Subject: self-driving scanner trolley for tunnel surveys

Hello,

We survey railway and metro tunnels at night. At present two people push the laser scanner along on a cart, and the uneven pace spoils the scans. We need a battery trolley that drives itself along standard-gauge track with the scanner on top. We would take 60 a year for our crews.

The track has 60 kg/m rails, and its gauge varies from 1425 to 1445 mm. The trolley should run at 1 m/s both ways, climb 4% and last an 8-hour shift, with the scanner resting on the way back. It must measure distance in steps of 0.5 mm or finer, along the track's centre line in curves too. It must never connect the two rails electrically. If power fails, it must stop and hold on that grade, yet one person must be able to free it by hand and push it out.

Our scanner weighs 4.2 kg, measures 230 x 103 x 183 mm and takes 19 V, 40 W. Its foot has four M5 threads on a 52 mm circle. It comes off every night and must go back in the same position. Allow for 9 kg of further instruments at the scanner's seat; we bring their bracket.

Crews carry the trolley to the track. Without the scanner it should weigh 25 kg at most. It must come apart without tools, and each piece must fit a crate of 650 x 500 x 400 mm inside. Assembled, it may be 1800 mm wide. Tunnels are dusty, and water drips from the roof.

You would build it in your own machining and sheet-metal shop, with two fitters. We aim at 9,000 euros each without the scanner. At our numbers, all special tooling together should stay under 10,000 euros.

Regards,
Head of survey operations

---

**What the tunnel asks**

The moving mass at the brief's limits is 25 + 4.2 + 9 = 38.2 kg. My estimate for this design is 40.5 kg, so I size with that.

- Grade: 40.5 x 9.81 x 0.04 = 16 N. With rolling drag and gentle acceleration I estimate 31 N.
- Wheel load: 100 N each, or 200 N if twisted track leaves half the weight on one wheel.
- Beams: box, scanner and instruments (10.5 + 4.2 + 9 kg) hang between the rails.

**1. Plain wheels, with rollers to find the track**

Flanged wheels set for 1425 mm would have 20 mm of play at 1445. Over the 400 mm wheelbase the trolley could turn by 2.9 degrees, and the scan with it. So the wheels are plain, and four 40 mm rollers run on the rails' inner faces. The left pair is rigid and makes the left rail the datum. The right pair sits on 62 mm arms that swing from -13 to +10 degrees, which covers 1421 to 1445.8 mm.

Each arm's spring is squeezed by 20.5 mm at 2.8 N/mm. That gives 57 N, or 57 x 38/62 = 35 N at the roller. Polyurethane tyres and acetal rollers keep the rails insulated from each other.

**2. The drive starts inside the wheel**

One motor in the box would need shafts through the frame's joints. An ordinary motor with gearhead, brake and encoder is about 150 mm long. Even started in the wheel's hollow, it would end 718 + 13 + 150 = 881 mm from the middle, which leaves only 19 mm to the width limit for lid and leads. I therefore use a flat 10:1 gearhead in the wheel's hollow and a frameless motor, 50 mm across, behind it. The module ends 800 mm from the middle.

- Force: two wheels at 2.2 N m on a 55 mm radius give 80 N, against 31 N.
- Grip: the front wheels carry about 199 N, so 31 N asks a friction of 0.16, and slightly more with the front uphill.
- Speed: 174 rpm on a 110 mm wheel is 1 m/s. The motor's back-EMF is then about 0.25/6.8 x 182 = 6.7 V, against at least 12 V from the pack.
- Bearings: the 200 N act 37 mm outside the outer 6001, and the two bearings are 18 mm apart. The outer one takes 200 x 55/18 = 610 N, against ratings of about 2.4 kN static and 5.1 kN dynamic. The 12 mm shaft sees 44 MPa of bending and 5000/113 = 44 MPa from its end screw; with notches doubling the bending that is 132 MPa, against a fatigue limit near 240.

An Oldham ring passes torque from gearhead to wheel, so the gearhead carries no rail load. Both idle rear wheels drive 2000-pulse encoders: 345.6/2000 = 0.17 mm a pulse. Their mean is the centre line in a curve.

**3. A brake that holds, and its release by hand**

Each rotor has a 0.25 N m spring brake, which is 2.5 N m at the wheel. Two give 91 N, against 16 N on the grade. On the level they slow the trolley at 91/268 = 0.34 g at most, when it runs without scanner and instruments. Even with all its mass at the scanner's seat, 421 mm up, it would tip only at 200/421 = 0.48 g.

A knob sunk in each drive lid swings the brake's lever and stays past centre. With both turned, the trolley can be pushed. Let go on the grade, though, it could run away with 16 N behind it. Before release, a push handle that frees both brakes only while gripped must replace the knobs; it adds weight, and its hold on wet rails is to be tested. How one grip works both levers, 1.6 m apart and beyond joints that open without tools, has still to be worked out.

**4. Two joints a side, because of the crate**

With one joint a side, a box piece that fits the 500 mm width leaves side frames about 600 x 537 mm, which don't fit. So each beam splits at 177 and 450 mm from the middle. The box piece is then about 550 x 386 x 291 mm and a side frame 537 x 388 x 246 mm.

Two beams, 300 mm apart, share the load. An inner joint carries 23.7 x 9.81/4 x 0.563 = 33 N m, and about 38 with the beams' own weight. A single beam would double that.

The middle and outer lengths and the side tubes are carbon, with bonded aluminium ends. In aluminium the same tubes would weigh about 0.55 kg more. The centre tubes, with their cable and pin holes, are aluminium.

**5. A joint pulled shut from below**

A cross pin would leave the spigot its 0.08 mm of play, or about 1 mm at the wheel. Instead a hinged jaw wedges two 20-degree flanks together under the beam, where sag would open the joint.

- The latch pulls 700 N: 700 x 70/32 = 1530 N of lift.
- Spread round the lower half, that is 2400 N radially. With friction it draws the faces together with 2400/(2 tan 28.5°) = 2200 N, 12.7 mm below the axis.
- The ring face stays shut all round up to 2200 x (12.7 + 8), or just over 45 N m, against 38 on even track.

Keyed connectors meet inside the joints. Front keys stand upright and rear keys lie level, so a side frame fits its own side only.

**6. The scanner stands on the chassis**

The hood is 1.5 mm sheet and would flex under the scanner. A 50 mm mast rises from the 6 mm chassis through the hood to a removable column. Cone-pointed thumb screws enter seats 0.35 mm off their axes. They pull column and adapter down, and turn each key against the same flank every night.

**7. The box**

The pack holds 14.4 V x 44.8 Ah = 645 Wh. At a shift's mean of 80 W that is 8.1 hours. A bought computer stores the scans and a radio links it to the crew. The stop button cuts the drives in two ways and leaves the computer on. Filtered air enters and leaves through the floor; foam seals the hood.

**Making 60 a year**

- Housings, motor covers, corner blocks, carriers, collars and posts: milled from 6061. A die for the housing alone would exceed the tooling limit, and its bores would still need machining. One symmetric housing serves all four corners.
- Hubs, spigots, sockets and column: turned 6061, with seats that belong together cut in one chucking where possible.
- Shafts and seal tracks: 303 stainless steel, turned and ground.
- Hood, service covers, shelf and battery tray: laser-cut 5052, bent where needed.
- Module lids: nylon powder printing, which needs no mould for their bevelled shells.
- Tyres: moulded on the hub, then turned true. This is the one small mould.
- Bought: motors, gearheads, brakes, encoders, carbon tubes, latches, connectors, battery and electronics.

**Assembly and service**

1. Build shaft, wheel and coupling into each housing; build the drive or encoder into its cover; screw the two together.
2. Latch on the roller carriers. They come off by hand.
3. Bond the beam lengths between master joints in a jig, then draw in the leads.
4. Bond corner blocks to side tubes, add modules and outer lengths, plug in the leads and close the lids.
5. Fit mast, drivers and converters to the chassis, then the centre beams on dowels, computer, shelf and boards.
6. Lower the hood. The battery enters from below; plug it in through the side openings.
7. Join the lengths, set the latches, add column and scanner, and lower the trolley straight on the rails.

**Check against the brief**

- 1 m/s, 4% grade: met by calculation, 80 N against 31 N. Grip on wet rails, evenness of pace, and speed with the pack nearly empty, are to be tested.
- 8 hours: 8.1 hours at 80 W, to be tested. With every unit at its rating (30 + 40 + 10 + 1.5 W, and 80 W at the wheels) it lasts 4 hours at most. Nothing is left for a cold or ageing pack: before release a larger one must go in, though it adds weight, or the draw must fall.
- Distance steps: met, 0.17 mm against 0.5.
- Gauge 1425 to 1445: met at the narrow end, 1421. The wide end isn't shown: 1445.8 leaves only 0.8 mm for wear and tolerances, and curves widened further are out of reach. Longer stop slots must let the arms swing further out; 12 degrees would give 1447.9 mm, but the arms would then strike the wheels' inner faces by about 1 mm, so they must also be slimmed on that side.
- Rails insulated: met by material; to be tested wet.
- Stop and hold: met by calculation, 91 N against 16 N. Holding asks a friction of about 16/199 = 0.08; stopping on wet rails is to be tested.
- Freed by hand: missed on a grade, where the trolley could run away once both knobs are turned; that needs the push handle of section 3. On the level both knobs free it; the gearheads still drag, and the push needed is to be measured.
- Scanner's foot and supply: met, four M5 screws on 52 mm and a 19 V, 4 A converter, 76 W against 40.
- Scanner's return to position: to be tested.
- Further 9 kg: missed on twisted track, otherwise to be tested. On even track the joints stay shut, 38 against 45 N m. With 200 N on one wheel a joint would see up to 38 + 100 x 400/300 x 0.563 = 113 N m, as the wheels stand outside the beams, and its faces would gape. Before release, latches rated well above the present 1600 N must be fitted, to pull 700 x 113/45 = 1760 N; jaw, screws and closing by hand are to be checked for that.
- 25 kg: missed. I estimate 27.3 kg; the joints that fit the crate cost much of it. Before release, 2.3 kg and the added weight of push handle, stronger latches and any larger battery must come off, first from side frames and beams (27.3 - 10.5 = 16.8 kg), or the buyer must agree to more. None of the changes named in this list is in the model yet: it still has the knobs, the 1600 N latches, the 645 Wh pack, the 10-degree stops and the excess weight.
- Crate of 650 x 500 x 400, no tools: met with the sizes of section 4, but without the push handle; it too must fit and come off by hand.
- Width 1800: met, 1600.
- Dust and drips: to be tested. The floor vents have filters but aren't watertight.
- 9,000 euros: not costed. The common housing, plain bought tubes and cut sheet serve it. Parts and hours must still be added up, also to show whether two fitters can build 60 a year.
- Tooling under 10,000 euros: not costed. Milling and printing serve it; the tyre mould, the bonding jigs with their master joints and the chassis's drill jig are still to be priced together.

design.py (build123d, millimetres) builds the pieces and their assembly, and ends with product, the parts list, where each made piece names the folder of its shop programs. Its other words: bodies: what moves as one, the first standing still; joins: how the copies of a body hold; joints: a tree, each at 0 in the pose drawn; lifts_off: kept on by its weight, or free to be pulled out; stops: copies that meet at the end of a range; loops: pins that close a linkage; couples: gears, screws, belts and cables; springs: their two ends; cables: drawn only; order: each copy with the way it comes from, and how far; show: about six seconds of the product at work; along: threaded on before the wire is fixed; carries: the load of its use; yearly: how many are made in a year; spec: the ratings, loads, sizes and flows of such a product; drives: what moves each axis; tools: tool points with their payload; unit: two parts of one bought reducer or screw. Part 1 of 4:

FILE: design.py
"""Self-propelled tunnel scanning trolley: two carbon beams on four wheel modules, a control box, a column and a scanner.

x runs across the track and y along it. Heights named *_Z count from the rail top.
"""
import math

from build123d import *


# ---- Standard parts
PITCH = {3: 0.5, 4: 0.7, 5: 0.8, 6: 1.0}
CLEAR = {3: 3.4, 4: 4.5, 5: 5.5}
CAP_HEAD = {3: (5.5, 2.5), 4: (7, 3), 5: (8.5, 4)}  # ISO 4762: head, key
BUTTON_HEAD = {3: (5.7, 1.65, 2), 4: (7.6, 2.2, 2.5), 6: (10.5, 3.3, 4)}  # ISO 7380: head, height, key
WHEEL_BEARING = (12, 28, 8, 17.1)  # 6001: bore, outside, width, inner ring
ROTOR_BEARING = (8, 16, 5, 10.6)  # 688
ROLLER_BEARING = (8, 22, 7, 12.5)  # 608
LEAD_IN = 0.5
GLUE_GAP = 0.3  # on the diameter
LAND_PLAY, LAND_L = 0.1, 3  # a land at each end of a glue spigot centres it in its tube
PRESS, SLIP, JIG_SLIP = 0.02, 0.03, 0.1  # a dowel's hole is reamed so much under, or over; more over where its mate is drilled in a jig
PLUG_PLAY = 0.08  # seats that are plugged together by hand; their anodising takes up to 0.05 of it
GASKET_T, GASKET_SET = 2.4, 1.5  # closed-cell foam as cut, and as squeezed down to its stops

# ---- Track: standard gauge, 60 kg/m rail
GAUGE = 1435
RAIL_H, RAIL_HEAD, RAIL_WEB, RAIL_FOOT, RAIL_LENGTH = 176, 73, 16.5, 150, 1200
TRAVEL = 360

# ---- Layout
WHEELBASE, BEAM_PITCH, BEAM_Z = 400, 300, 185
WHEEL_X = 718  # the wheels' inner faces
JOINT_X = (177, 450)  # latches
CORNER_X = 738
CABLE_X = 775  # where the cable rises from the motor cover into the beam

# ---- Wheel module: z runs outward along the axle from the wheel's inner face, y is up
WHEEL_D, WHEEL_W, RIM_D, HOLLOW_D, WEB_T = 110, 44, 98, 91, 6
TYRE_CROWN, TYRE_KEY = 0.4, (96, 2.5, 8.8)  # the groove in the rim that holds the tyre: diameter, from, to
WEB_HOLE_D, WEB_HOLE_R, WEB_HOLES = 20, 30, 6
HOUSING_W, HOUSING_TOP, HOUSING_LOW, HOUSING_R = 130, 73, -19, 10
HOUSING_IN, HOUSING_BACK, WELL_FLOOR, HOUSING_OUT = -43, -7, -3, 47
WELL_D, BLOCK_W = 116, 60
BLOCK_POCKET = (38, 48, 34, 44)  # wide, high, deep, its middle's height
GUARD_POCKET_DEEP, RIB = 39, 4
BEARING_Z = (-37, -19)
SEAL_D, SEAL_W, SEAL_SHAFT = 24, 7, 16  # DIN 3760
BORE_GROOVE = (29.4, 1.3)  # DIN 472, 28
SHAFT_COLLAR_D, SHAFT_END, SHAFT_THREAD = 15, WEB_T - 0.5, 12  # the shaft ends short of the web, so that its screw clamps the wheel
WHEEL_WASHER = (17, 6.4, 3)  # DIN 6340, M6
COUPLING_D, COUPLING_BORE, COUPLING_PLAY, COUPLING_FLOAT = 44, 18.5, 0.2, 0.6
COUPLING_PCD, COUPLING_PIN, COUPLING_SLOT_W = 30, (5, 12), 5.05
ENCODER_D, ENCODER_ARM = 40, (40, 16, 6)
COVER_R, COVER_SHOULDER, COVER_WALL = 37, 14, 3
COVER_FLOOR, BARREL_TOP, COVER_OUT = 51, 59, 62  # to take the cable's notches
BARREL_D, BARREL_END, BARREL_FLOOR = 62, 34, 37
BOSS_D, BOSS_TOP = 20, 41
COVER_SCREWS = [(s * x, y) for x, y in ((55, 32), (36, 61)) for s in (-1, 1)]
COVER_DOWELS = [(-46, 47), (46, 47)]
LID_SCREWS = [(s * x, y) for x, y in ((20, 68), (60, 47), (37, -8)) for s in (-1, 1)]
LID_Z, LID_RIM, LID_OUT = COVER_OUT + GASKET_SET, 64.5, 82
LID_CROWN, LID_CEILING = (24, 62, 22), (23, 60, 21)  # the lid's flat outside and inside: half width, top, radius under the axle
LID_WALL, LID_SEAT, LID_BOSS_R, LID_STOP_D, LID_SINK_D = 2, 66.5, 4.5, 5.5, 6.5
CABLE_HOLE_D, PLUG_HOLE_D, BEAM_CABLE_D = 10, 14, 6  # the grommet's notch; the holes that the module's plugs pass, one behind the other

# ---- Drive
GEAR_D, GEAR_START, GEAR_PCD, GEAR_RATIO, GEAR_PILOT = 48, 13, 28, 10, 1.5
STATOR_D, STATOR_BORE, STACK, STACK_Z, WINDING_H, WINDING_ROOM_D = 50, 35, 8, 42, 4, 48
ROTOR_D, ROTOR_BORE, ROTOR_Z, ROTOR_L = 33.8, 26, 40, 12
ROTOR_START, ROTOR_END, STUB_D, STUB_FLAT = 27, 74, 6, 2.5
ROTOR_BEARING_Z, WASHER_ROOM = (BARREL_END + GEAR_PILOT, 55), 1
ROTOR_WASHER, WASHER_WAVES, WASHER_BITE = (15.6, 12.8, 0.2), 3, 0.1  # wave spring washer for a 16 bore, 1.88 high when free: outside, bore, thickness
PLATE_LOW, PLATE_TOP, PLATE_PCD, PLATE_BOSS_D, LEAD_HOLE_D, LEAD_HOLE_Y = 56, 62, 56, 37, 9, 24
BRAKE_D, BRAKE_L, BRAKE_PCD, SENSOR_H = 39, 12, 31, 3
MAGNET_T, MAGNET_GAP, MAGNET_SLEEVE_D, MAGNET_SLEEVE_L = 2.5, 1, 8, 6
LEAD_END = (30, 50)  # where the beam's cable parts into its two tails: toward the beam, up
PHASE_SOCKET, PHASE_PLUG, PHASE_NOSE, PHASE_AT = (12, 5.5, 16), (12, 5.5, 10), (10.4, 3.9, 6), (0, 57)  # MR30: wide, thick, long
SIGNAL_SOCKET, SIGNAL_PLUG, SIGNAL_NOSE, SIGNAL_AT = (14, 7, 12), (12, 5, 1.5), (12, 5, 4), (4, 42)  # DF11, 2 x 5 poles

# ---- Hand release of each brake, sunk in the lid's outer face
RELEASE_Y, RELEASE_THROW, RELEASE_PAST = 44, 3.5, 20  # its crank stands so many degrees past the level at both ends
DISH_D, DISH_FLOOR, RELEASE_BOSS_D, RELEASE_BOSS_LOW, RELEASE_BORE = 30, 75, 17, 69, 12.2
RELEASE_HEAD, RELEASE_HEAD_T, RELEASE_TOP, RELEASE_WING = 22, 1.5, 81.5, (7, 3)  # the wing is a pointer: its two ends' widths
RELEASE_SHAFT_D, RELEASE_END, CRANK_D, CRANK_END = 11.9, 66.5, 4, 63.5
RELEASE_RING, RELEASE_RING_GROOVE, RELEASE_CLIP_GROOVE = (9, 2), (9, 70.7, 73.35), (11.5, 67.7, 68.8)  # O-ring: bore, cord; grooves: diameter, from, to; DIN 471, 12
LEVER_Z, LEVER_T, LEVER_SEAT_D, LEVER_RING_D, LEVER_TIP_R, LEVER_WINDOW = 64.5, 1.5, 36, 40, 6, (20, 7.6)

# ---- Guide rollers: z is up from the rail top, x outward from the roller's axis
ROLLER_D, ROLLER_TOP, ROLLER_BAND = 40, -8, -17
ROLLER_TIP_D, ROLLER_TIP = 10, -38  # a cone as deep as a wheel's flange leads each roller in between the rails
ROLLER_GROOVE, ROLLER_PIN_L = (23, 1.1), 25  # DIN 472, 22
ROLLER_LIP_D, ROLLER_FLOOR, ROLLER_KEY_D = 18, -26, 5
ROLLER_X = GAUGE / 2 - ROLLER_D / 2
CARRIER_LOW, CARRIER_IN, CARRIER_OUT = 6, -19.5, 12.5  # all within 40 of the gauge face, to pass a raised check rail
CARRIER_TOP = WHEEL_D / 2 + HOUSING_LOW
CATCH_X = 691
CARRIER_DOWEL_Y, CARRIER_DOWEL_L, CARRIER_DOWEL_IN = 22, 40, 11
ARM_L, ARM_W, ARM_H, ARM_RANGE = 62, 16, 17.8, (-13, 10)
DECK_Z, DECK_END, FRONT_WALL = 25, 72, -12
SPRING_Y, SPRING_Z, SPRING_D, SPRING_WIRE, SPRING_FITTED, SPRING_FREE = 24, 15, 14, 1.4, 25.5, 46
SPRING_SEAT_D, SPRING_SEAT_X, SPRING_WALL, SPRING_WALL_W = 15, 8, -15, 18
ARM_BULGE, ARM_NOTCH_X, ARM_NOTCH_R = 4.5, -11, 16  # the arm curves round its spring
STOP_R, STOP_SLOT_W = 18, 4.6
CATCH_REACH, CATCH_HOLES, KEEPER_HOLE, KEEPER_PITCH, KEEPER_THREAD = 38, (-13, -44), 11, 16, 9
CATCH_Z = CARRIER_TOP - 2 + CATCH_REACH  # the lever's pivot

# ---- Corner: y runs from the axle toward the trolley's middle
CORNER_W, CORNER_L, CORNER_H = 94, 62, 35
FOOT_W, FOOT_FRONT, FOOT_T = 50, -20, 8
FOOT_SCREW_X, FOOT_SCREW_Y = 17, 12
BEAM_OFFSET = (WHEELBASE - BEAM_PITCH) / 2
CORNER_Z = WHEEL_D / 2 + HOUSING_TOP
CLAMP_X, CLAMP_W, CLAMP_SCREW_Y, CLAMP_GAP, CAP_R, CAP_EAR = 23, 14, 25, 1, 22.5, 13
SADDLE_H = BEAM_Z - CORNER_Z - CORNER_H
SIDE_TUBE_D, SIDE_TUBE_IN, SIDE_TUBE_Z = 25, 45, 17
CORNER_POCKET = (29.5, 56, 18, 30)  # wide, long, deep, its middle
CORNER_SEAT_W, CORNER_RELIEF = 53, 0.5  # the block seats on the housing alone, and stands clear of motor cover and lid

# ---- Beams: z runs outward from the middle of a latch
TUBE_D, OUTER_TUBE_D, TUBE_WALL, GLUE_L = 40, 35, 2, 35
COLLAR_W, COLLAR_D, COLLAR_BORE, COLLAR_FLAT, SPLIT_GAP = 32, 52, TUBE_D + 0.04, 25.5, 3.2
PAD_X, PAD_LOW, PAD_T = 29, -40, 11
HINGE_X, LUG_D, LUG_W = -32, 10, 14
LIP_D, JAW_BORE, NECK_D, NECK_END = 35.4, 40.8, 34.6, 16.3
FLANK_LEAN, FLANK_Z = 20, 9.5  # the wedge on which the jaw draws a joint tight, and where it meets the outside
MOUTH, SOCKET_BACK, SPIGOT_END = 7, -34, 20
MOUTH_LEAD = (31.4, 1.2)  # 30 degrees, for the O-ring: diameter, length
SPIGOT_D, SPIGOT_L, SPIGOT_WAIST = 30, 45, (29.2, -30, -6)  # relieved between two lands: diameter, from, to
SPIGOT_NOSE = MOUTH - SPIGOT_L
SPIGOT_FLANGE_D = TUBE_D - 0.4  # passes freely under the collar, which lies on the socket
JOINT_RING, JOINT_GROOVE = (26.5, 2), (26.8, 2.6, 5.25)  # O-ring, squeezed 20% just inside the mouth: bore, cord; its groove: diameter, from, to
WAY_D, WIDE_WAY_D = 22, 30
KEY_PIN_Z, KEY_TIP_R, KEY_PIN_L, KEY_SLOT_W = -29, 11.8, 8, 3.1  # the key guides for the last 10, the contacts meet in the last 5.5
REAR_TURN = 90  # the rear beam's keys lie level and the front beam's upright, so a side frame fits its own side only
CONNECTOR_D, CONNECTOR_L, CONNECTOR_SEAT_L, CONNECTOR_GAP, CONNECTOR_SCREW_R = 18, 16, 8, 3.5, 12
PLUG_SUNK, PLUG_SHOULDER = 6.5, (15, 3)  # the plug lies inside its spigot, against a shoulder
TUBE_L = JOINT_X[1] + SOCKET_BACK - JOINT_X[0] - SPIGOT_END
CENTRE_TUBE_L = 2 * (JOINT_X[0] + SOCKET_BACK)
TUBE_HOLE_X, TUBE_HOLE_D = 48, 14
FERRULE_X, FERRULE_END, FERRULE_BAND_D, FERRULE_BORE = JOINT_X[1] + SPIGOT_END + TUBE_L, 792, 37, 27
LATCH_HOLES, LATCH_THREAD = [(0, -18.5), (0, -35)], 7
HOOK_HOLES, HOOK_THREAD, HOOK_T = [(-8.5, 21), (8.5, 21)], 10.5, 3  # behind the hook

# ---- Control box: the hood's z counts from its lower edge
BOX_W, BOX_L, BOX_Z, BOX_H = 250, 550, 98, 228
CREASE_H, PANEL_LEAN = 72, 23
SKIRT_H, REAR_LEAN = 24, 40
SHEET_T, BEND_R = 1.5, 2.5
PANEL_X, PANEL_FIRST, PANEL_PITCH = 80, 37, 48
PANEL = {"charge": (-1, 0, 12.2), "start": (-1, 1, 19.2), "lamp": (-1, 2, 16.2),
         "data": (1, 0, 12.2), "stop": (1, 1, 19.2), "switch": (1, 2, 22.3)}  # side, row, hole
USB_SPOTS, USB_HOLE = [(-25, 225), (25, 225)], 22.3
SWITCH_NOTCH = (3.2, 12.95)  # keeps a 22 mm selector switch from turning: wide, to the hole's centre
SERVICE, SERVICE_Y, SERVICE_Z, SERVICE_RIM, SERVICE_PITCH = (300, 102), -50, 269, 12, 96  # a cover on each side
ANTENNA_AT, ANTENNA_HOLE, MAST_HOLE = (48, -70), 10.2, 52
CHASSIS_W, CHASSIS_L, CHASSIS_T, FLOOR_Z = 244, 544, 6, 110
POST_X, POST_W, POST_T, POST_TOP, TONGUE_W, TONGUE_T = 110, 76, 12.5, 215, 50, 5
POST_SCREW_Y, HOOD_SCREW_Y, HOOD_SCREW_Z = 24, 31.5, 135
POST_MID, POST_POCKET, POST_DOWEL = POST_X + POST_T / 2, (36, 42), (5, 12)
POST_GAP, POST_GASKET_T, POST_LEAD = BOX_W / 2 - SHEET_T - POST_X - POST_T, 1.5, 1.5  # foam fills the 1 between post and hood

# ---- Inside the box
SHELF_W, SHELF_Y, SHELF_NOTCH, SHELF_T, STANDOFF_H, STANDOFF_HOLE = 242, (-184, -50), (44, 34), 2, 10, 4.2
COUPLER_Y, COUPLER_L = -62, 12
COUPLERS = {"data": (110, 12), "antenna": (86, 6.35), "right USB": (34, 12), "left USB": (-34, 12)}  # x, thread
BOARD_T, BOARD_R, BOARD_HOLE, BOARD_INSET, BOARD_Y = 1.6, 3, 3.2, 5, -134
POWER_BOARD, POWER_X = (116, 86), 52
MOTION_BOARD, MOTION_X = (90, 86), -62
POWER_PLUGS = {"battery": (44, 14), "switch": (34, -24), "12 V": (-40, 32), "left drive": (-22, 32), "right drive": (0, 32), "19 V": (18, 32), "charge": (33, 32),
               "stop": (8, -37), "link": (-52, 0), "pack sensor": (38, -37), "charge sensor": (25, -37)}
MOTION_PLUGS = {"fan": (-31, 37), "supply": (-21, 37), "left drive": (-8, 37), "left encoder": (8, 37), "right encoder": (24, 37), "right drive": (39, 20),
                "scanner": (39, 4), "link": (39, -12), "start": (-29, -37), "lamp": (-18, -37), "computer": (8, -37), "stop": (28, -37)}
COMPUTER, COMPUTER_Y, BUFFER_H, BUFFER_THREAD = (180, 130, 36), -150, 15, 5
PORT = (10, 3, 8)
COMPUTER_PORTS = {"supply": (1, -44, 150), "scanner": (1, -3.5, 150), "left USB": (1, -34, 140), "right USB": (1, 34, 140), "radio": (1, 70, 140), "data": (1, 78, 151),
                  "CAN": (-1, -45, 143)}  # end, x, z
BUFFER_SPOTS = [(x, y) for x in (-97, 97) for y in (-50, 50)]
DRIVER, DRIVER_SPOTS = (52, 64, 24), [(-80, -8), (80, -8)]
CONVERTER, CONVERTER_SPOTS = (74, 44, 28), [(-52, 182), (52, 182)]
RADIO, RADIO_AT = (36, 24, 14), (80, -66)
EAR = 6  # from a unit's case to its screws
FAN, FAN_PITCH, FAN_H, FAN_Y, FILTER_T = 60, 50, 15, 238, 5
VENT_W, VENT_PITCH, VENT_L, VENTS, VENT_Y = 6, 12, 34, 13, -243
VENT_FILTER, VENT_FILTER_Y = (165, 175), -180
BATTERY, BATTERY_Y = (152, 68, 136), 88
PAD_CUT, PAD_SET = 6, 4  # foam as cut, as squeezed
OPENING, HATCH, HATCH_T = (186, 82), (210, 106), 3
HATCH_SCREWS = [(x, y) for x in (-99, 99) for y in (-40, 0, 40)]
TRAY_L, TRAY_H, ROD_X, ROD_D = 180, 25, 82, 10
ROD_L = BATTERY[2] + 2 * PAD_SET
BAR, BAR_T = (178, 44), 3
HATCH_Z = FLOOR_Z - CHASSIS_T  # its upper face

# ---- Mast and column
FOOT_D, FOOT_FLANGE, FOOT_HUB_D, FOOT_H, FOOT_PCD, FOOT_PILOT, FOOT_FLOOR = 84, 6, 58, 30, 71, (30, 4), 4
MAST_D, MAST_BORE, MAST_TOP, MAST_HOLE_Z = 50, 42, 366, 225
MAST_CAP_D, MAST_CAP_IN, MAST_CAP_NECK_D = 43, 12, 32
FOOT_PIN_H, CAP_PIN_H = 18, 5
COLUMN_D, COLUMN_Z, COLUMN_TOP = 68, 330, 409
LOW_KNOB_Z, TOP_KNOB_Z, KNOB_D, KNOB_H = 343, 397, 20, 11
LOW_KNOB_L, TOP_KNOB_L, KNOB_TIP_D = 16, 20, 1.25  # M5 with 90 degree cone points
SEAT_D, SEAT_PILOT, SEAT_OFF = 7, (2.5, 5), 0.35  # a point's countersink, and how far it is off the screw's axis, both in height and sideways
ADAPTER_D, ADAPTER_L, ADAPTER_T, ADAPTER_PCD = 36, 26, 12, 52  # spigot and screw circle
NOTCH_W, NOTCH_DEEP, MAST_CABLE_D = 4.1, 7, 16
NOTCH_OFF = (NOTCH_W - 4) / 2  # one flank is the datum
ADAPTER_KEY_Z, ADAPTER_KEY_L = -18, 20  # the scanner rests on this key until it is turned right
SEAL_CUT = 6  # foam, squeezed to 4 under the column

# ---- Scanner
SCANNER_L, SCANNER_W, SCANNER_H, SCANNER_FOOT = 230, 103, 183, 18
SCANNER_END, MIRROR_H, MIRROR_D, SCANNER_GAP, SCANNER_STEP = 109, 138, 56, 60, 103
SCANNER_LEDGE, SCANNER_SEAM_Y, SCANNER_BUTTON = 112, 78, (14, -92)  # the start button: across, y
SCANNER_Z = COLUMN_TOP + ADAPTER_T

UP = (Align.CENTER, Align.CENTER, Align.MIN)
DOWN = (Align.CENTER, Align.CENTER, Align.MAX)
CUT = Mode.SUBTRACT


# ======================================================================== features

def on_circle(pcd, count, start=0):
    return [(pcd / 2 * math.cos(a), pcd / 2 * math.sin(a)) for a in (math.radians(start + 360 * k / count) for k in range(count))]


def lean(angle):
    return math.tan(math.radians(angle))


def facing(point, normal):
    """The place of a feature on a face with that outward normal."""
    return Plane(point, z_dir=normal).location


def spots(points, z, normal=1):
    return [facing((x, y, z), (0, 0, normal)) for x, y in points]


def radial(d, z, *ways):
    """Places round a cylinder."""
    return [facing((x * d / 2, y * d / 2, z), (x, y, 0)) for x, y in ways]


def bore(places, d, depth, lead=0):
    with Locations(*places):
        Cylinder(d / 2, depth, align=DOWN, mode=CUT)
        if lead:
            Cone(d / 2, d / 2 + lead, lead, align=DOWN, mode=CUT)


def tapped(places, d, depth):
    """A blind metric thread, drilled three pitches deeper."""
    bore(places, d, depth)
    bore(places, d - PITCH[d], depth + 3 * PITCH[d])


def disc(d, low, high, mode=Mode.ADD):
    with Locations((0, 0, low)):
        Cylinder(d / 2, high - low, align=UP, mode=mode)


def groove(d, low, high):
    turned([(d, low), (2 * d, low), (2 * d, high), (d, high)], CUT)


def chamfered(points):
    """A turned piece's (diameter, z) corners; a third number is the corner's chamfer."""
    corners = []
    for before, here, after in zip(points[-1:] + points[:-1], points, points[1:] + points[:1]):
        corner = Vector(here[0] / 2, here[1])
        corners += [corner + (Vector(p[0] / 2, p[1]) - corner).normalized() * here[2] for p in (before, after)] if len(here) == 3 else [corner]
    return [(round(2 * c.X, 4), round(c.Y, 4)) for c in corners]


def half_section(points):
    with BuildSketch(Plane.XZ) as section:
        Polygon(*[(d / 2, z) for d, z in chamfered(points)], align=None)
    return section.sketch


def turned(points, mode=Mode.ADD):
    revolve(half_section(points), Axis.Z, mode=mode)


def corners_of(size, inset):
    return [(sx * (size[0] / 2 - inset), sy * (size[1] / 2 - inset)) for sx in (-1, 1) for sy in (-1, 1)]


def shifted(points, x=0, y=0):
    return [(u + x, v + y) for u, v in points]


GEAR_SCREWS, PLATE_SCREWS, BRAKE_SCREWS = on_circle(GEAR_PCD, 4, 45), on_circle(PLATE_PCD, 3, 30), on_circle(BRAKE_PCD, 3, 30)
MAST_SCREWS, ADAPTER_SCREWS = on_circle(FOOT_PCD, 4, 45), on_circle(ADAPTER_PCD, 4, 45)
KNOB_WAYS = on_circle(2, 3)
WHEEL_PINS, DRIVE_PINS, MAST_DOWEL = on_circle(COUPLING_PCD, 2, 90), on_circle(COUPLING_PCD, 2), on_circle(FOOT_PCD, 1)
CONNECTOR_SCREW = [(0, CONNECTOR_SCREW_R)]
FOOT_SCREWS = [(x, y) for x in (-FOOT_SCREW_X, FOOT_SCREW_X) for y in (-FOOT_SCREW_Y, FOOT_SCREW_Y)]
FOOT_DOWELS = [(-FOOT_SCREW_X, 0), (FOOT_SCREW_X, 0)]
CLAMP_SCREWS = [(x, BEAM_OFFSET + y) for x in (-CLAMP_X, CLAMP_X) for y in (-CLAMP_SCREW_Y, CLAMP_SCREW_Y)]
CARRIER_DOWELS = [(CATCH_X - ROLLER_X, y) for y in (-CARRIER_DOWEL_Y, CARRIER_DOWEL_Y)]
POST_SCREWS = [(s * POST_MID, e * BEAM_PITCH / 2 + y) for e in (-1, 1) for s in (-1, 1) for y in (-POST_SCREW_Y, POST_SCREW_Y)]
POST_DOWELS = [(s * POST_MID, e * BEAM_PITCH / 2) for e in (-1, 1) for s in (-1, 1)]
SHELF_SCREWS = POST_SCREWS[:4]
BOARD_SCREWS = shifted(corners_of(POWER_BOARD, BOARD_INSET), POWER_X, BOARD_Y) + shifted(corners_of(MOTION_BOARD, BOARD_INSET), MOTION_X, BOARD_Y)
FAN_SCREWS = shifted(corners_of((FAN_PITCH, FAN_PITCH), 0), 0, FAN_Y)
UNIT_SCREWS = [(x + s * (size[0] / 2 + EAR), y) for size, places in ((DRIVER, DRIVER_SPOTS), (CONVERTER, CONVERTER_SPOTS), (RADIO, [RADIO_AT])) for x, y in places for s in (-1, 1)]
ROD_SPOTS = [(-ROD_X, 0), (ROD_X, 0)]
SERVICE_SCREWS = [(k * SERVICE_PITCH, s * (SERVICE[1] - SERVICE_RIM) / 2) for k in (-1.5, -0.5, 0.5, 1.5) for s in (-1, 1)]
SERVICE_OPENING = [side - 2 * SERVICE_RIM for side in SERVICE]


# ======================================================================== wheel module

def housing_top_holes(points):
    return [facing((y, HOUSING_TOP, CORNER_X - WHEEL_X + x), (0, 1, 0)) for x, y in points]


HOUSING_CARRIER_HOLES = [facing((y, HOUSING_LOW, CATCH_X - WHEEL_X), (0, -1, 0)) for _, y in CARRIER_DOWELS]
HOUSING_CATCH_HOLES = [facing((s * BLOCK_W / 2, CATCH_Z - WHEEL_D / 2 - h, CATCH_X - WHEEL_X), (s, 0, 0)) for s in (-1, 1) for h in CATCH_HOLES]
BLOCK_WALL, CARRIER_HOLE_DEEP = (BLOCK_W - BLOCK_POCKET[0]) / 2, CARRIER_DOWEL_L - CARRIER_DOWEL_IN + 1


def housing_pockets():
    """The room between wheel well, bearing block and the guard's upper corners."""
    with BuildSketch() as pockets:
        with Locations((BLOCK_W / 2 + RIB, HOUSING_TOP - RIB)):
            Rectangle(HOUSING_W / 2 - BLOCK_W / 2 - 2 * RIB, HOUSING_TOP - RIB, align=(Align.MIN, Align.MAX))
        Circle(WELL_D / 2 + RIB, mode=CUT)
        fillet(pockets.vertices(), 8.5)
        mirror(about=Plane.YZ)
    return pockets.sketch


def make_wheel_housing():
    """Bearing block and wheel guard in one. Symmetric, so that it serves all four corners."""
    high, middle = HOUSING_TOP - HOUSING_LOW, (HOUSING_TOP + HOUSING_LOW) / 2
    shoulder = BEARING_Z[1] + WHEEL_BEARING[2]
    with BuildPart() as housing:
        with BuildSketch(Plane.XY.offset(HOUSING_BACK)) as guard:
            with Locations((0, middle)):
                Rectangle(HOUSING_W, high)
            fillet(guard.vertices().group_by(Axis.Y)[-1], HOUSING_R)
        extrude(amount=HOUSING_OUT - HOUSING_BACK)
        with BuildSketch(Plane.XY.offset(HOUSING_IN)):
            with Locations((0, middle)):
                RectangleRounded(BLOCK_W, high, 3)
        extrude(amount=HOUSING_BACK - HOUSING_IN)
        disc(WELL_D, WELL_FLOOR, HOUSING_OUT, CUT)
        with BuildSketch(Plane.XY.offset(HOUSING_IN)):
            with Locations((0, BLOCK_POCKET[3])):
                RectangleRounded(*BLOCK_POCKET[:2], 9)
        extrude(amount=BLOCK_POCKET[2], mode=CUT)
        extrude(housing_pockets().moved(Pos(Z=HOUSING_BACK)), GUARD_POCKET_DEEP, dir=(0, 0, 1), mode=CUT)
        bore(spots([(0, 0)], HOUSING_IN, -1), WHEEL_BEARING[1], shoulder - HOUSING_IN, LEAD_IN)
        bore(spots([(0, 0)], WELL_FLOOR), SEAL_D, WELL_FLOOR - shoulder, LEAD_IN)
        disc(BORE_GROOVE[0], BEARING_Z[0] - BORE_GROOVE[1], BEARING_Z[0], CUT)
        tapped(spots(COVER_SCREWS, HOUSING_OUT), 4, 10)
        bore(spots(COVER_DOWELS, HOUSING_OUT), 4 - PRESS, 9, 0.3)
        tapped(housing_top_holes(FOOT_SCREWS), 5, 9.5)
        bore(housing_top_holes(FOOT_DOWELS), 5 - PRESS, 9, 0.3)
        bore(HOUSING_CARRIER_HOLES, 6 + SLIP, CARRIER_HOLE_DEEP, LEAD_IN)
        bore(HOUSING_CATCH_HOLES, CLEAR[4], BLOCK_WALL + 4)
    return housing.part


def cover_outline(half=HOUSING_W / 2, top=HOUSING_TOP, low=COVER_R):
    """A shield: square under the corner block, round below the axle to clear the rail."""
    turn = math.atan2(COVER_SHOULDER, half) - math.acos(low / math.hypot(half, COVER_SHOULDER))
    x, y = low * math.cos(turn), low * math.sin(turn)
    with BuildSketch() as outline:
        with BuildLine():
            FilletPolyline((x, y), (half, COVER_SHOULDER), (half, top), (-half, top), (-half, COVER_SHOULDER), (-x, y), radius=HOUSING_R)
            ThreePointArc((-x, y), (0, -low), (x, y))
        make_face()
    return outline.sketch


def cover_room(deep=False):
    """The pocket inside the cover's rim; its deep part lies above the motor barrel."""
    with BuildSketch() as room:
        add(cover_outline())
        offset(amount=-COVER_WALL)
        with Locations(*LID_SCREWS):
            Circle(LID_BOSS_R, mode=CUT)
        if deep:
            Circle(BARREL_D / 2 + 1, mode=CUT)
            Rectangle(HOUSING_W, 2 * COVER_R, align=(Align.CENTER, Align.MAX), mode=CUT)
        sharp = [v for v in room.vertices() if abs(math.hypot(v.X, v.Y) - BARREL_D / 2 - 1) < 0.01 or abs(v.Y) < 0.01
                 or any(abs(math.dist((v.X, v.Y), s) - LID_BOSS_R) < 0.01 for s in LID_SCREWS)]
        fillet(sharp, 5.5)
    return room.sketch


COVER_NOTCHES = [Pos(s * BEAM_OFFSET, HOUSING_TOP - COVER_WALL / 2, CABLE_X - WHEEL_X) for s in (-1, 1)]  # open to the lid, so that the cable lifts out with its plug


def make_motor_cover():
    """Outer half of a wheel module. Its barrel reaches into the wheel and holds gearhead and stator."""
    with BuildPart() as cover:
        extrude(cover_outline().moved(Pos(Z=HOUSING_OUT)), COVER_OUT - HOUSING_OUT, dir=(0, 0, 1))
        disc(BARREL_D, BARREL_END, HOUSING_OUT)
        extrude(cover_room().moved(Pos(Z=BARREL_TOP)), COVER_OUT - BARREL_TOP, dir=(0, 0, 1), mode=CUT)
        extrude(cover_room(deep=True).moved(Pos(Z=COVER_FLOOR)), BARREL_TOP - COVER_FLOOR, dir=(0, 0, 1), mode=CUT)
        bore(spots([(0, 0)], BARREL_TOP), STATOR_D + 0.05, BARREL_TOP - STACK_Z, LEAD_IN)
        disc(WINDING_ROOM_D, BARREL_FLOOR, STACK_Z, CUT)
        disc(BOSS_D, BARREL_FLOOR, BOSS_TOP)
        bore(spots([(0, 0)], BOSS_TOP), ROTOR_BEARING[1], BOSS_TOP - BARREL_END, 0.3)
        bore(spots(GEAR_SCREWS, BARREL_FLOOR), CLEAR[3], BARREL_FLOOR - BARREL_END)
        bore(spots(COVER_SCREWS, COVER_FLOOR), CLEAR[4], COVER_FLOOR - HOUSING_OUT)
        bore(spots(COVER_DOWELS, HOUSING_OUT, -1), 4 + SLIP, COVER_FLOOR - HOUSING_OUT, 0.3)
        tapped(spots(PLATE_SCREWS, BARREL_TOP), 3, 6.5)
        tapped(spots(LID_SCREWS, COVER_OUT), 3, 7)
        with Locations(*COVER_NOTCHES):
            Box(CABLE_HOLE_D, 2 * COVER_WALL, CABLE_HOLE_D, mode=CUT)
    return cover.part


def lid_room():
    mouth = cover_outline(HOUSING_W / 2 - COVER_WALL, HOUSING_TOP - COVER_WALL, COVER_R - COVER_WALL)
    with BuildPart() as room:
        loft([mouth.moved(Pos(Z=LID_Z)), cover_outline(*LID_CEILING).moved(Pos(Z=LID_OUT - LID_WALL))], ruled=True)
        bore(spots(LID_SCREWS, LID_OUT), 2 * LID_BOSS_R, LID_OUT)
    return room.part


def make_cover_lid():
    """A bevelled shell over brake and plug. Its six stops stand on the cover and set the gasket's squeeze."""
    with BuildPart() as lid:
        extrude(cover_outline().moved(Pos(Z=LID_Z)), LID_RIM - LID_Z, dir=(0, 0, 1))
        loft([cover_outline().moved(Pos(Z=LID_RIM)), cover_outline(*LID_CROWN).moved(Pos(Z=LID_OUT))], ruled=True)
        with Locations(*spots(LID_SCREWS, LID_Z)):
            Cylinder(LID_BOSS_R - 0.2, LID_SEAT - LID_Z, align=UP)
            Cylinder(LID_STOP_D / 2, GASKET_SET, align=DOWN)
        add(lid_room(), mode=CUT)
        bore(spots(LID_SCREWS, LID_OUT), LID_SINK_D, LID_OUT - LID_SEAT)
        bore(spots(LID_SCREWS, LID_SEAT), CLEAR[3], LID_SEAT - COVER_OUT)
    return lid.part


def make_drive_lid():
    """The lid of a driven module, with a dish in which the brake's release knob lies flush."""
    with BuildPart() as lid:
        add(make_cover_lid())
        with Locations((0, RELEASE_Y)):
            disc(DISH_D + 2 * LID_WALL, DISH_FLOOR - LID_WALL, LID_OUT - LID_WALL / 2)
            disc(RELEASE_BOSS_D, RELEASE_BOSS_LOW, DISH_FLOOR)
        bore(spots([(0, RELEASE_Y)], LID_OUT), DISH_D, LID_OUT - DISH_FLOOR, LEAD_IN)
        bore(spots([(0, RELEASE_Y)], DISH_FLOOR), RELEASE_BORE, DISH_FLOOR - RELEASE_BOSS_LOW, LEAD_IN)
    return lid.part


RELEASE_KNOB = [(0, CRANK_END), (RELEASE_SHAFT_D, CRANK_END), (RELEASE_SHAFT_D, DISH_FLOOR), (RELEASE_HEAD, DISH_FLOOR, 0.3), (RELEASE_HEAD, RELEASE_TOP), (0, RELEASE_TOP)]
CRANK_PIN = Vector(0, RELEASE_Y) + Vector(RELEASE_THROW, 0).rotate(Axis.Z, -RELEASE_PAST)  # with the brake on


def make_release_knob():
    """Turned from stop to stop, its crank swings the brake's lever and stays past centre, so that a dead trolley can be pushed."""
    with BuildPart() as release:
        turned(RELEASE_KNOB)
        groove(*RELEASE_RING_GROOVE)
        groove(*RELEASE_CLIP_GROOVE)
        disc(RELEASE_HEAD, DISH_FLOOR + RELEASE_HEAD_T, RELEASE_TOP, CUT)
        with BuildSketch(Plane.XY.offset(DISH_FLOOR + RELEASE_HEAD_T)):
            for end, wide in zip((-1, 1), RELEASE_WING):
                with Locations((end * (RELEASE_HEAD - 2 - wide) / 2, 0)):
                    Circle(wide / 2)
            make_hull()
        extrude(amount=RELEASE_TOP - DISH_FLOOR - RELEASE_HEAD_T)
        disc(RELEASE_SHAFT_D, CRANK_END, RELEASE_END, CUT)
        with Locations((RELEASE_THROW, 0)):
            disc(CRANK_D, CRANK_END, RELEASE_END)
    return release.part


def make_lid_gasket():
    with BuildPart() as gasket:
        with BuildSketch():
            add(cover_outline())
            add(cover_room(), mode=CUT)
            with Locations(*LID_SCREWS):
                Circle(LID_STOP_D / 2, mode=CUT)
        extrude(amount=GASKET_T)
    return gasket.part


WHEEL_HUB = [(WHEEL_BEARING[0], 0, 0.3), (RIM_D, 0), (RIM_D, WHEEL_W), (HOLLOW_D, WHEEL_W, LEAD_IN), (HOLLOW_D, WEB_T), (WHEEL_BEARING[0], WEB_T)]
WEB_SPOTS = on_circle(2 * WEB_HOLE_R, WEB_HOLES)


def make_wheel_hub():
    """Centred by the shaft, and clamped between spacer and washer. Its two pins take the drive."""
    with BuildPart() as hub:
        turned(WHEEL_HUB)
        groove(*TYRE_KEY)
        bore(spots(WEB_SPOTS, WEB_T), WEB_HOLE_D, WEB_T)
        bore(spots(WHEEL_PINS, WEB_T), COUPLING_PIN[0] - PRESS, WEB_T)
    return hub.part


def tyre_section(stock=0):
    crown, (key_d, low, high) = WHEEL_D + 2 * stock, TYRE_KEY
    edge = crown - 2 * TYRE_CROWN
    return [(RIM_D, 0), (edge, 0, 1), (crown, WHEEL_W / 2), (edge, WHEEL_W, 1), (RIM_D, WHEEL_W), (RIM_D, high), (key_d, high), (key_d, low), (RIM_D, low)]


def make_tyre(stock=0):
    """Hard polyurethane, moulded on the hub and turned true to its bore: it grips, and it keeps the track circuit open."""
    with BuildPart() as tyre:
        turned(tyre_section(stock))
    return tyre.part


SHAFT_FITS = _JOURNAL, _SEAT = WHEEL_BEARING[0] + 0.01, WHEEL_BEARING[0] - 0.02  # k6 and f7
SPACER_START = BEARING_Z[1] + WHEEL_BEARING[2]
WHEEL_SHAFT = [(0, BEARING_Z[0]), (_JOURNAL, BEARING_Z[0], LEAD_IN), (_JOURNAL, BEARING_Z[0] + WHEEL_BEARING[2]),
               (SHAFT_COLLAR_D, BEARING_Z[0] + WHEEL_BEARING[2]), (SHAFT_COLLAR_D, BEARING_Z[1]), (_JOURNAL, BEARING_Z[1]),
               (_JOURNAL, SPACER_START), (_SEAT, SPACER_START), (_SEAT, SHAFT_END, 0.3), (0, SHAFT_END)]
WHEEL_SPACER = [(WHEEL_BEARING[0] + SLIP, SPACER_START, 0.2), (SEAL_SHAFT, SPACER_START, 0.3), (SEAL_SHAFT, 0, 0.3), (WHEEL_BEARING[0] + SLIP, 0, 0.2)]


def make_wheel_shaft():
    """Its end screw draws wheel, spacer and the outer bearing's inner ring against the collar, with 5 kN."""
    with BuildPart() as shaft:
        turned(WHEEL_SHAFT)
        tapped(spots([(0, 0)], SHAFT_END), 6, SHAFT_THREAD)
    return shaft.part


def make_wheel_spacer():
    """The wheel's shoulder, and the track of the lip seal."""
    with BuildPart() as spacer:
        turned(WHEEL_SPACER)
    return spacer.part


COUPLING_Z = (WEB_T + COUPLING_PLAY, GEAR_START - COUPLING_PLAY)
COUPLING_SLOTS = [[(x * r, y * r, COUPLING_Z[1]) for r in (COUPLING_PCD / 2 - COUPLING_FLOAT, COUPLING_PCD / 2 + COUPLING_FLOAT)] for x, y in on_circle(2, 4)]


def make_coupling_ring():
    """An Oldham coupling: it slides on the wheel's pins one way and on the drive's the other, so that gearhead and encoder get torque but no rail load."""
    with BuildPart() as coupling:
        with BuildSketch(Plane.XY.offset(COUPLING_Z[0])):
            Circle(COUPLING_D / 2)
            Circle(COUPLING_BORE / 2, mode=CUT)
            with PolarLocations(COUPLING_PCD / 2, 4):
                SlotCenterToCenter(2 * COUPLING_FLOAT, COUPLING_SLOT_W, mode=CUT)
        extrude(amount=COUPLING_Z[1] - COUPLING_Z[0])
    return coupling.part


ENCODER_ARM_TOP = GEAR_START + ENCODER_ARM[2]
ENCODER_ARM_SCREW = radial(ENCODER_ARM[1], GEAR_START + ENCODER_ARM[2] / 2, (0, 1))


def make_encoder_arm():
    """Carries the coupling's two pins on the distance encoder's shaft; a set screw bears on the shaft's flat."""
    with BuildPart() as arm:
        with BuildSketch(Plane.XY.offset(GEAR_START)):
            RectangleRounded(*ENCODER_ARM[:2], 5)
        extrude(amount=ENCODER_ARM[2])
        bore(spots([(0, 0)], ENCODER_ARM_TOP), STUB_D, ENCODER_ARM[2])
        bore(spots(DRIVE_PINS, ENCODER_ARM_TOP), COUPLING_PIN[0] - PRESS, ENCODER_ARM[2])
        bore(ENCODER_ARM_SCREW, 3, ENCODER_ARM[1] / 2)
    return arm.part


_B, _RING = ROTOR_BEARING[0] + 0.005, ROTOR_BEARING[3] - 0.2
_LOW, _HIGH, _TOP = ROTOR_BEARING_Z[0] + ROTOR_BEARING[2], ROTOR_BEARING_Z[1] + ROTOR_BEARING[2], ROTOR_Z + ROTOR_L
ROTOR_SHAFT = [(0, ROTOR_START), (STUB_D - 0.02, ROTOR_START, LEAD_IN), (STUB_D - 0.02, ROTOR_BEARING_Z[0]), (_B, ROTOR_BEARING_Z[0], 0.3), (_B, _LOW),
               (_RING, _LOW), (_RING, STACK_Z), (ROTOR_BORE - 0.03, STACK_Z, LEAD_IN), (ROTOR_BORE - 0.03, _TOP), (ROTOR_BORE + 2, _TOP), (ROTOR_BORE + 2, _TOP + 1.5),
               (_RING, _TOP + 1.5), (_RING, ROTOR_BEARING_Z[1]), (_B, ROTOR_BEARING_Z[1]), (_B, _HIGH, 0.3), (STUB_D - 0.02, _HIGH), (STUB_D - 0.02, ROTOR_END, 0.3), (0, ROTOR_END)]
ROTOR_FITS = (_B, STUB_D - 0.02, ROTOR_BORE - 0.03)
ROTOR_FLATS = [(ROTOR_START, ROTOR_BEARING_Z[0] - 1), (PLATE_TOP, ROTOR_END)]
MAGNET_TOP = ROTOR_END + MAGNET_T
MAGNET_SLEEVE = [(STUB_D + SLIP, MAGNET_TOP - MAGNET_SLEEVE_L), (MAGNET_SLEEVE_D, MAGNET_TOP - MAGNET_SLEEVE_L, 0.2), (MAGNET_SLEEVE_D, MAGNET_TOP, 0.2), (STUB_D + SLIP, MAGNET_TOP)]


def make_rotor_shaft():
    """Flats drive the gearhead's sun and the brake's hub."""
    with BuildPart() as shaft:
        turned(ROTOR_SHAFT)
        for low, high in ROTOR_FLATS:
            with Locations((0, STUB_FLAT, low)):
                Box(STUB_D, STUB_D, high - low, align=(Align.CENTER, Align.MIN, Align.MIN), mode=CUT)
    return shaft.part


def make_magnet_sleeve():
    """Centres the encoder's magnet on the shaft's end, outside the brake's steel."""
    with BuildPart() as magnet_sleeve:
        turned(MAGNET_SLEEVE)
    return magnet_sleeve.part


END_PLATE = [(ROTOR_BEARING[1], PLATE_LOW, 0.3), (PLATE_BOSS_D, PLATE_LOW), (PLATE_BOSS_D, BARREL_TOP - 1.5), (STATOR_D, BARREL_TOP - 1.5, 0.3),
             (STATOR_D, BARREL_TOP), (BARREL_D, BARREL_TOP), (BARREL_D, PLATE_TOP, 0.3), (13.5, PLATE_TOP), (13.5, _HIGH + WASHER_ROOM), (ROTOR_BEARING[1], _HIGH + WASHER_ROOM)]


def make_end_plate():
    with BuildPart() as plate:
        turned(END_PLATE)
        bore(spots(PLATE_SCREWS, PLATE_TOP), CLEAR[3], PLATE_TOP - BARREL_TOP)
        bore(spots(BRAKE_SCREWS, PLATE_TOP), 3, 10)
        bore(spots([(0, LEAD_HOLE_Y)], PLATE_TOP), LEAD_HOLE_D, 10)
    return plate.part


# ======================================================================== guide rollers

def keeper_holes(end):
    return [facing((CATCH_X - ROLLER_X + s * KEEPER_PITCH / 2, end * BLOCK_W / 2, CATCH_Z - CATCH_REACH - KEEPER_HOLE), (0, end, 0)) for s in (-1, 1)]


def make_fixed_carrier():
    with BuildPart() as carrier:
        with BuildSketch(Plane.XY.offset(CARRIER_LOW)):
            with Locations(((CARRIER_IN + CARRIER_OUT) / 2, 0)):
                RectangleRounded(CARRIER_OUT - CARRIER_IN, BLOCK_W, 2)
        extrude(amount=CARRIER_TOP - CARRIER_LOW)
        tapped(spots([(0, 0)], CARRIER_LOW, -1), 6, 13)
        bore(spots(CARRIER_DOWELS, CARRIER_TOP), 6 - PRESS, CARRIER_DOWEL_IN, 0.3)
        tapped(keeper_holes(1), 4, KEEPER_THREAD)
    return carrier.part


SPRING_FLOOR = SPRING_SEAT_X - SPRING_FITTED
CARRIER_SPRING_SEAT = facing((SPRING_WALL, SPRING_Y, SPRING_Z), (1, 0, 0))
ARM_SPRING_SEAT = facing((0, SPRING_Y, SPRING_Z), (-1, 0, 0))
STOP_DEEP = 5


def stop_slot():
    """The arc in which the arm's dowel swings; its ends are the stops."""
    spare = math.degrees((STOP_SLOT_W - 4) / 2 / STOP_R)
    with BuildSketch() as slot:
        with BuildLine():
            arc = CenterArc((0, ARM_L), STOP_R, -90 + ARM_RANGE[0] + spare, ARM_RANGE[1] - ARM_RANGE[0] - 2 * spare, mode=Mode.PRIVATE)
        SlotArc(arc, STOP_SLOT_W)
    return slot.sketch

def make_sprung_carrier():
    """A deck over the roller arm, with one wall for the keeper and one for the spring."""
    low = CARRIER_LOW - 1
    with BuildPart() as carrier:
        with BuildSketch(Plane.XY.offset(low)) as plan:
            Polygon((CARRIER_IN, -BLOCK_W / 2), (CARRIER_OUT, -BLOCK_W / 2), (CARRIER_OUT, DECK_END), (-CARRIER_OUT, DECK_END), (CARRIER_IN, ARM_L - STOP_R), align=None)
            fillet(plan.vertices(), 2)
        extrude(amount=CARRIER_TOP - low)
        with BuildSketch(Plane.XY.offset(low)):
            with Locations((0, FRONT_WALL)):
                Rectangle(DECK_END, 2 * DECK_END, align=(Align.CENTER, Align.MIN))
            with Locations((SPRING_WALL, SPRING_Y)):
                Rectangle(SPRING_WALL - CARRIER_IN, SPRING_WALL_W, align=(Align.MAX, Align.CENTER), mode=CUT)
        extrude(amount=DECK_Z - low, mode=CUT)
        extrude(stop_slot().moved(Pos(Z=DECK_Z)), STOP_DEEP, dir=(0, 0, 1), mode=CUT)
        bore(spots([(0, ARM_L)], CARRIER_TOP), 6, CARRIER_TOP - DECK_Z)
        bore(spots(CARRIER_DOWELS, CARRIER_TOP), 6 - PRESS, CARRIER_DOWEL_IN, 0.3)
        bore([CARRIER_SPRING_SEAT], SPRING_SEAT_D, SPRING_WALL - SPRING_FLOOR)
        tapped(keeper_holes(-1), 4, KEEPER_THREAD)
    return carrier.part


def make_roller_arm():
    top = CARRIER_LOW + ARM_H
    with BuildPart() as arm:
        with BuildSketch(Plane.XY.offset(CARRIER_LOW)):
            with BuildLine():
                FilletPolyline((ARM_W / 2, 0), (ARM_W / 2 + ARM_BULGE, SPRING_Y - SPRING_D / 2), (ARM_W / 2 + ARM_BULGE, SPRING_Y + SPRING_D / 2), (ARM_W / 2, ARM_L), radius=ARM_NOTCH_R)
                ThreePointArc((ARM_W / 2, ARM_L), (0, ARM_L + ARM_W / 2), (-ARM_W / 2, ARM_L))
                Line((-ARM_W / 2, ARM_L), (-ARM_W / 2, 0))
                ThreePointArc((-ARM_W / 2, 0), (0, -ARM_W / 2), (ARM_W / 2, 0))
            make_face()
            with Locations((ARM_NOTCH_X, SPRING_Y)):
                Circle(ARM_NOTCH_R, mode=CUT)
        extrude(amount=ARM_H)
        bore(spots([(0, ARM_L)], top), 10, ARM_H, 0.3)
        bore(spots([(0, 0)], top), 6, ARM_H)
        bore(spots([(0, ARM_L - STOP_R)], top), 4 - PRESS, 8, 0.3)
        bore([ARM_SPRING_SEAT], SPRING_SEAT_D, SPRING_SEAT_X)
    return arm.part


def make_roller_spring():
    with BuildPart() as spring:
        disc(SPRING_D, 0, SPRING_FITTED)
        disc(SPRING_D - 2 * SPRING_WIRE, 0, SPRING_FITTED, CUT)
    return spring.part


ROLLER_SEAT_D = ROLLER_BEARING[1] - 0.1
SPACER_Z = CARRIER_LOW - ROLLER_PIN_L + ROLLER_BEARING[2] - 0.3
BEARING_LOW = SPACER_Z - ROLLER_BEARING[2]
GUIDE_ROLLER = [(ROLLER_KEY_D, ROLLER_TIP), (ROLLER_TIP_D, ROLLER_TIP), (ROLLER_D, ROLLER_BAND), (ROLLER_D, ROLLER_TOP, 1), (ROLLER_SEAT_D, ROLLER_TOP, LEAD_IN),
                (ROLLER_SEAT_D, BEARING_LOW), (ROLLER_LIP_D, BEARING_LOW), (ROLLER_LIP_D, ROLLER_FLOOR), (ROLLER_KEY_D, ROLLER_FLOOR)]
ROLLER_SPACER = [(8.1, 0), (12, 0, 0.3), (12, CARRIER_LOW - SPACER_Z, 0.3), (8.1, CARRIER_LOW - SPACER_Z, 0.3)]


def make_guide_roller():
    """Acetal loses its press fit in the heat, so a lip and a circlip shut the bearing in. The key reaches the pin's head through the tip."""
    with BuildPart() as roller:
        turned(GUIDE_ROLLER)
        disc(ROLLER_GROOVE[0], SPACER_Z, SPACER_Z + ROLLER_GROOVE[1], CUT)
    return roller.part


def make_roller_spacer():
    """With the bearing it is 0.3 longer than the pin's shoulder: the pin clamps both, and the spacer's face takes the bending."""
    with BuildPart() as spacer:
        turned(ROLLER_SPACER)
    return spacer.part


# ======================================================================== side frames

CORNER_TUBE_HOLE = facing((0, BEAM_OFFSET + CORNER_L / 2, SIDE_TUBE_Z), (0, 1, 0))
CORNER_CABLE_HOLES = [(s * (CABLE_X - CORNER_X), BEAM_OFFSET) for s in (-1, 1)]


def make_corner_block():
    """Joins wheel module, side tube and beam."""
    with BuildPart() as block:
        with BuildSketch():
            with Locations((0, BEAM_OFFSET)):
                RectangleRounded(CORNER_W, CORNER_L, 6)
        extrude(amount=CORNER_H)
        with BuildSketch() as foot:
            with Locations((0, FOOT_FRONT)):
                Rectangle(FOOT_W, BEAM_OFFSET - FOOT_FRONT, align=(Align.CENTER, Align.MIN))
            fillet(foot.vertices().group_by(Axis.Y)[0], 6)
        extrude(amount=FOOT_T)
        fillet(block.edges().filter_by(Axis.Z).filter_by(lambda e: abs(abs(e.center().X) - FOOT_W / 2) < 0.01 and e.center().Y > 0), 11)
        with BuildSketch():
            with Locations((-CORNER_POCKET[3], BEAM_OFFSET), (CORNER_POCKET[3], BEAM_OFFSET)):
                RectangleRounded(*CORNER_POCKET[:2], 7)
        extrude(amount=CORNER_POCKET[2], mode=CUT)
        with BuildSketch():
            with Locations((0, BEAM_OFFSET)):
                Rectangle(CORNER_W, 2 * BEAM_OFFSET)
                Rectangle(CORNER_SEAT_W, 2 * BEAM_OFFSET, mode=CUT)
        extrude(amount=CORNER_RELIEF, mode=CUT)
        bore([CORNER_TUBE_HOLE], SIDE_TUBE_D + GLUE_GAP, SIDE_TUBE_IN, LEAD_IN)
        bore(spots(CORNER_CABLE_HOLES, CORNER_H), PLUG_HOLE_D, CORNER_H)
        bore(spots(FOOT_SCREWS, FOOT_T), CLEAR[5], FOOT_T)
        bore(spots(FOOT_DOWELS, 0, -1), 5 + JIG_SLIP, FOOT_T, 0.3)
        tapped(spots(CLAMP_SCREWS, CORNER_H), 5, 12)
    return block.part


def clamp_holes(y):
    return [facing((s * CLAMP_SCREW_Y, y, CLAMP_W / 2), (0, 1, 0)) for s in (-1, 1)]


def make_saddle():
    with BuildPart() as saddle:
        with BuildSketch():
            with Locations((0, -CLAMP_GAP)):
                Rectangle(CORNER_L, SADDLE_H - CLAMP_GAP, align=(Align.CENTER, Align.MAX))
            Circle(OUTER_TUBE_D / 2, mode=CUT)
        extrude(amount=CLAMP_W)
        bore(clamp_holes(-CLAMP_GAP), CLEAR[5], SADDLE_H)
    return saddle.part


def make_clamp_cap():
    with BuildPart() as cap:
        with BuildSketch() as shape:
            Circle(CAP_R)
            RectangleRounded(CORNER_L, 2 * CAP_EAR, 1.5)
            fillet(shape.vertices().filter_by(lambda v: abs(math.hypot(v.X, v.Y) - CAP_R) < 0.01 and v.Y > 0), 3.2)
            Circle(OUTER_TUBE_D / 2, mode=CUT)
            with Locations((0, CLAMP_GAP)):
                Rectangle(2 * CORNER_L, CORNER_L, align=(Align.CENTER, Align.MAX), mode=CUT)
        extrude(amount=CLAMP_W)
        bore(clamp_holes(CAP_EAR), CLEAR[5], CAP_EAR)
    return cap.part


# ======================================================================== beams

def land_d(tube):
    return tube - 2 * TUBE_WALL - LAND_PLAY


def glue_room(tube, low):
    """The waist between a glue spigot's lands: diameter, from, to."""
    return tube - 2 * TUBE_WALL - GLUE_GAP, low + LAND_L, low + GLUE_L - LAND_L


def flank(d, side=1):
    return d, side * (FLANK_Z + (TUBE_D - d) / 2 * lean(FLANK_LEAN))


def neck(side):
    """Where a lip of the jaw drops in."""
    turned([flank(COLLAR_D, side), flank(NECK_D, side), (NECK_D, side * NECK_END), (COLLAR_D, side * NECK_END)], CUT)


def plug_seat(nose):
    """From the shoulder behind a connector's plug out to the nose of its spigot."""
    back = nose + PLUG_SUNK + CONNECTOR_L
    return [(PLUG_SHOULDER[0], back), (CONNECTOR_D + 0.1, back), (CONNECTOR_D + 0.1, nose, 0.3)]


def plug_screw(d, nose):
    """The set screw that clocks and holds a plug, opposite its joint's key."""
    return radial(d, nose + PLUG_SUNK + CONNECTOR_L / 2, (0, 1))


_BAND = [CORNER_X - FERRULE_X + s * (CLAMP_X - CLAMP_W / 2 - 0.2) for s in (-1, 1)]
FERRULE_L = FERRULE_END - FERRULE_X
END_FERRULE = [(FERRULE_BORE, -GLUE_L, LEAD_IN), (land_d(OUTER_TUBE_D), -GLUE_L, LEAD_IN), (land_d(OUTER_TUBE_D), 0), (OUTER_TUBE_D, 0), (OUTER_TUBE_D, _BAND[0]),
               (FERRULE_BAND_D, _BAND[0], 0.3), (FERRULE_BAND_D, _BAND[1], 0.3), (OUTER_TUBE_D, _BAND[1]), (OUTER_TUBE_D, FERRULE_L, 2.5), (0, FERRULE_L),
               (0, FERRULE_L - 5), (FERRULE_BORE, FERRULE_L - 5)]
FERRULE_HOLE = facing((0, -OUTER_TUBE_D / 2, CABLE_X - FERRULE_X), (0, -1, 0))


def make_end_ferrule():
    """The beam's closed end: the clamps squeeze metal, and the band between them sets the width."""
    with BuildPart() as ferrule:
        turned(END_FERRULE)
        groove(*glue_room(OUTER_TUBE_D, -GLUE_L))
        bore([FERRULE_HOLE], PLUG_HOLE_D, OUTER_TUBE_D / 2)
    return ferrule.part


SOCKET_TAIL, SOCKET_FLOOR = SOCKET_BACK - GLUE_L, SPIGOT_NOSE - CONNECTOR_GAP
SOCKET_WALL = SOCKET_FLOOR - CONNECTOR_SEAT_L
SOCKET = [(WIDE_WAY_D, SOCKET_TAIL, LEAD_IN), (land_d(TUBE_D), SOCKET_TAIL, LEAD_IN), (land_d(TUBE_D), SOCKET_BACK), (TUBE_D, SOCKET_BACK), (TUBE_D, MOUTH, 0.3),
          (MOUTH_LEAD[0], MOUTH), (SPIGOT_D, MOUTH - MOUTH_LEAD[1]), (SPIGOT_D, SOCKET_FLOOR), (CONNECTOR_D + 0.1, SOCKET_FLOOR, 0.3), (CONNECTOR_D + 0.1, SOCKET_WALL), (WIDE_WAY_D, SOCKET_WALL)]
BEAM_UPS = [(0, 1), (1, 0)]  # which way is up in a front beam's socket, and in a rear beam's
SOCKET_SCREWS, SOCKET_PINS = radial(TUBE_D, 0, *BEAM_UPS), radial(land_d(TUBE_D), POST_MID - JOINT_X[0], *BEAM_UPS)
SOCKET_KEY = radial(TUBE_D, KEY_PIN_Z, (0, -1))


def make_socket():
    """Its wall is shut all round: the key is pressed in, and of the collar's two threads the spare one is plugged. The screw in its floor clocks the connector to the key."""
    with BuildPart() as socket:
        turned(SOCKET)
        neck(-1)
        groove(*glue_room(TUBE_D, SOCKET_TAIL))
        bore(SOCKET_KEY, 3 - PRESS, TUBE_D / 4)
        bore(SOCKET_SCREWS, 4, TUBE_D / 4)
        bore(SOCKET_PINS, 3 + JIG_SLIP, TUBE_D / 4)
        bore(spots(CONNECTOR_SCREW, SOCKET_FLOOR), 3, CONNECTOR_SEAT_L)
    return socket.part
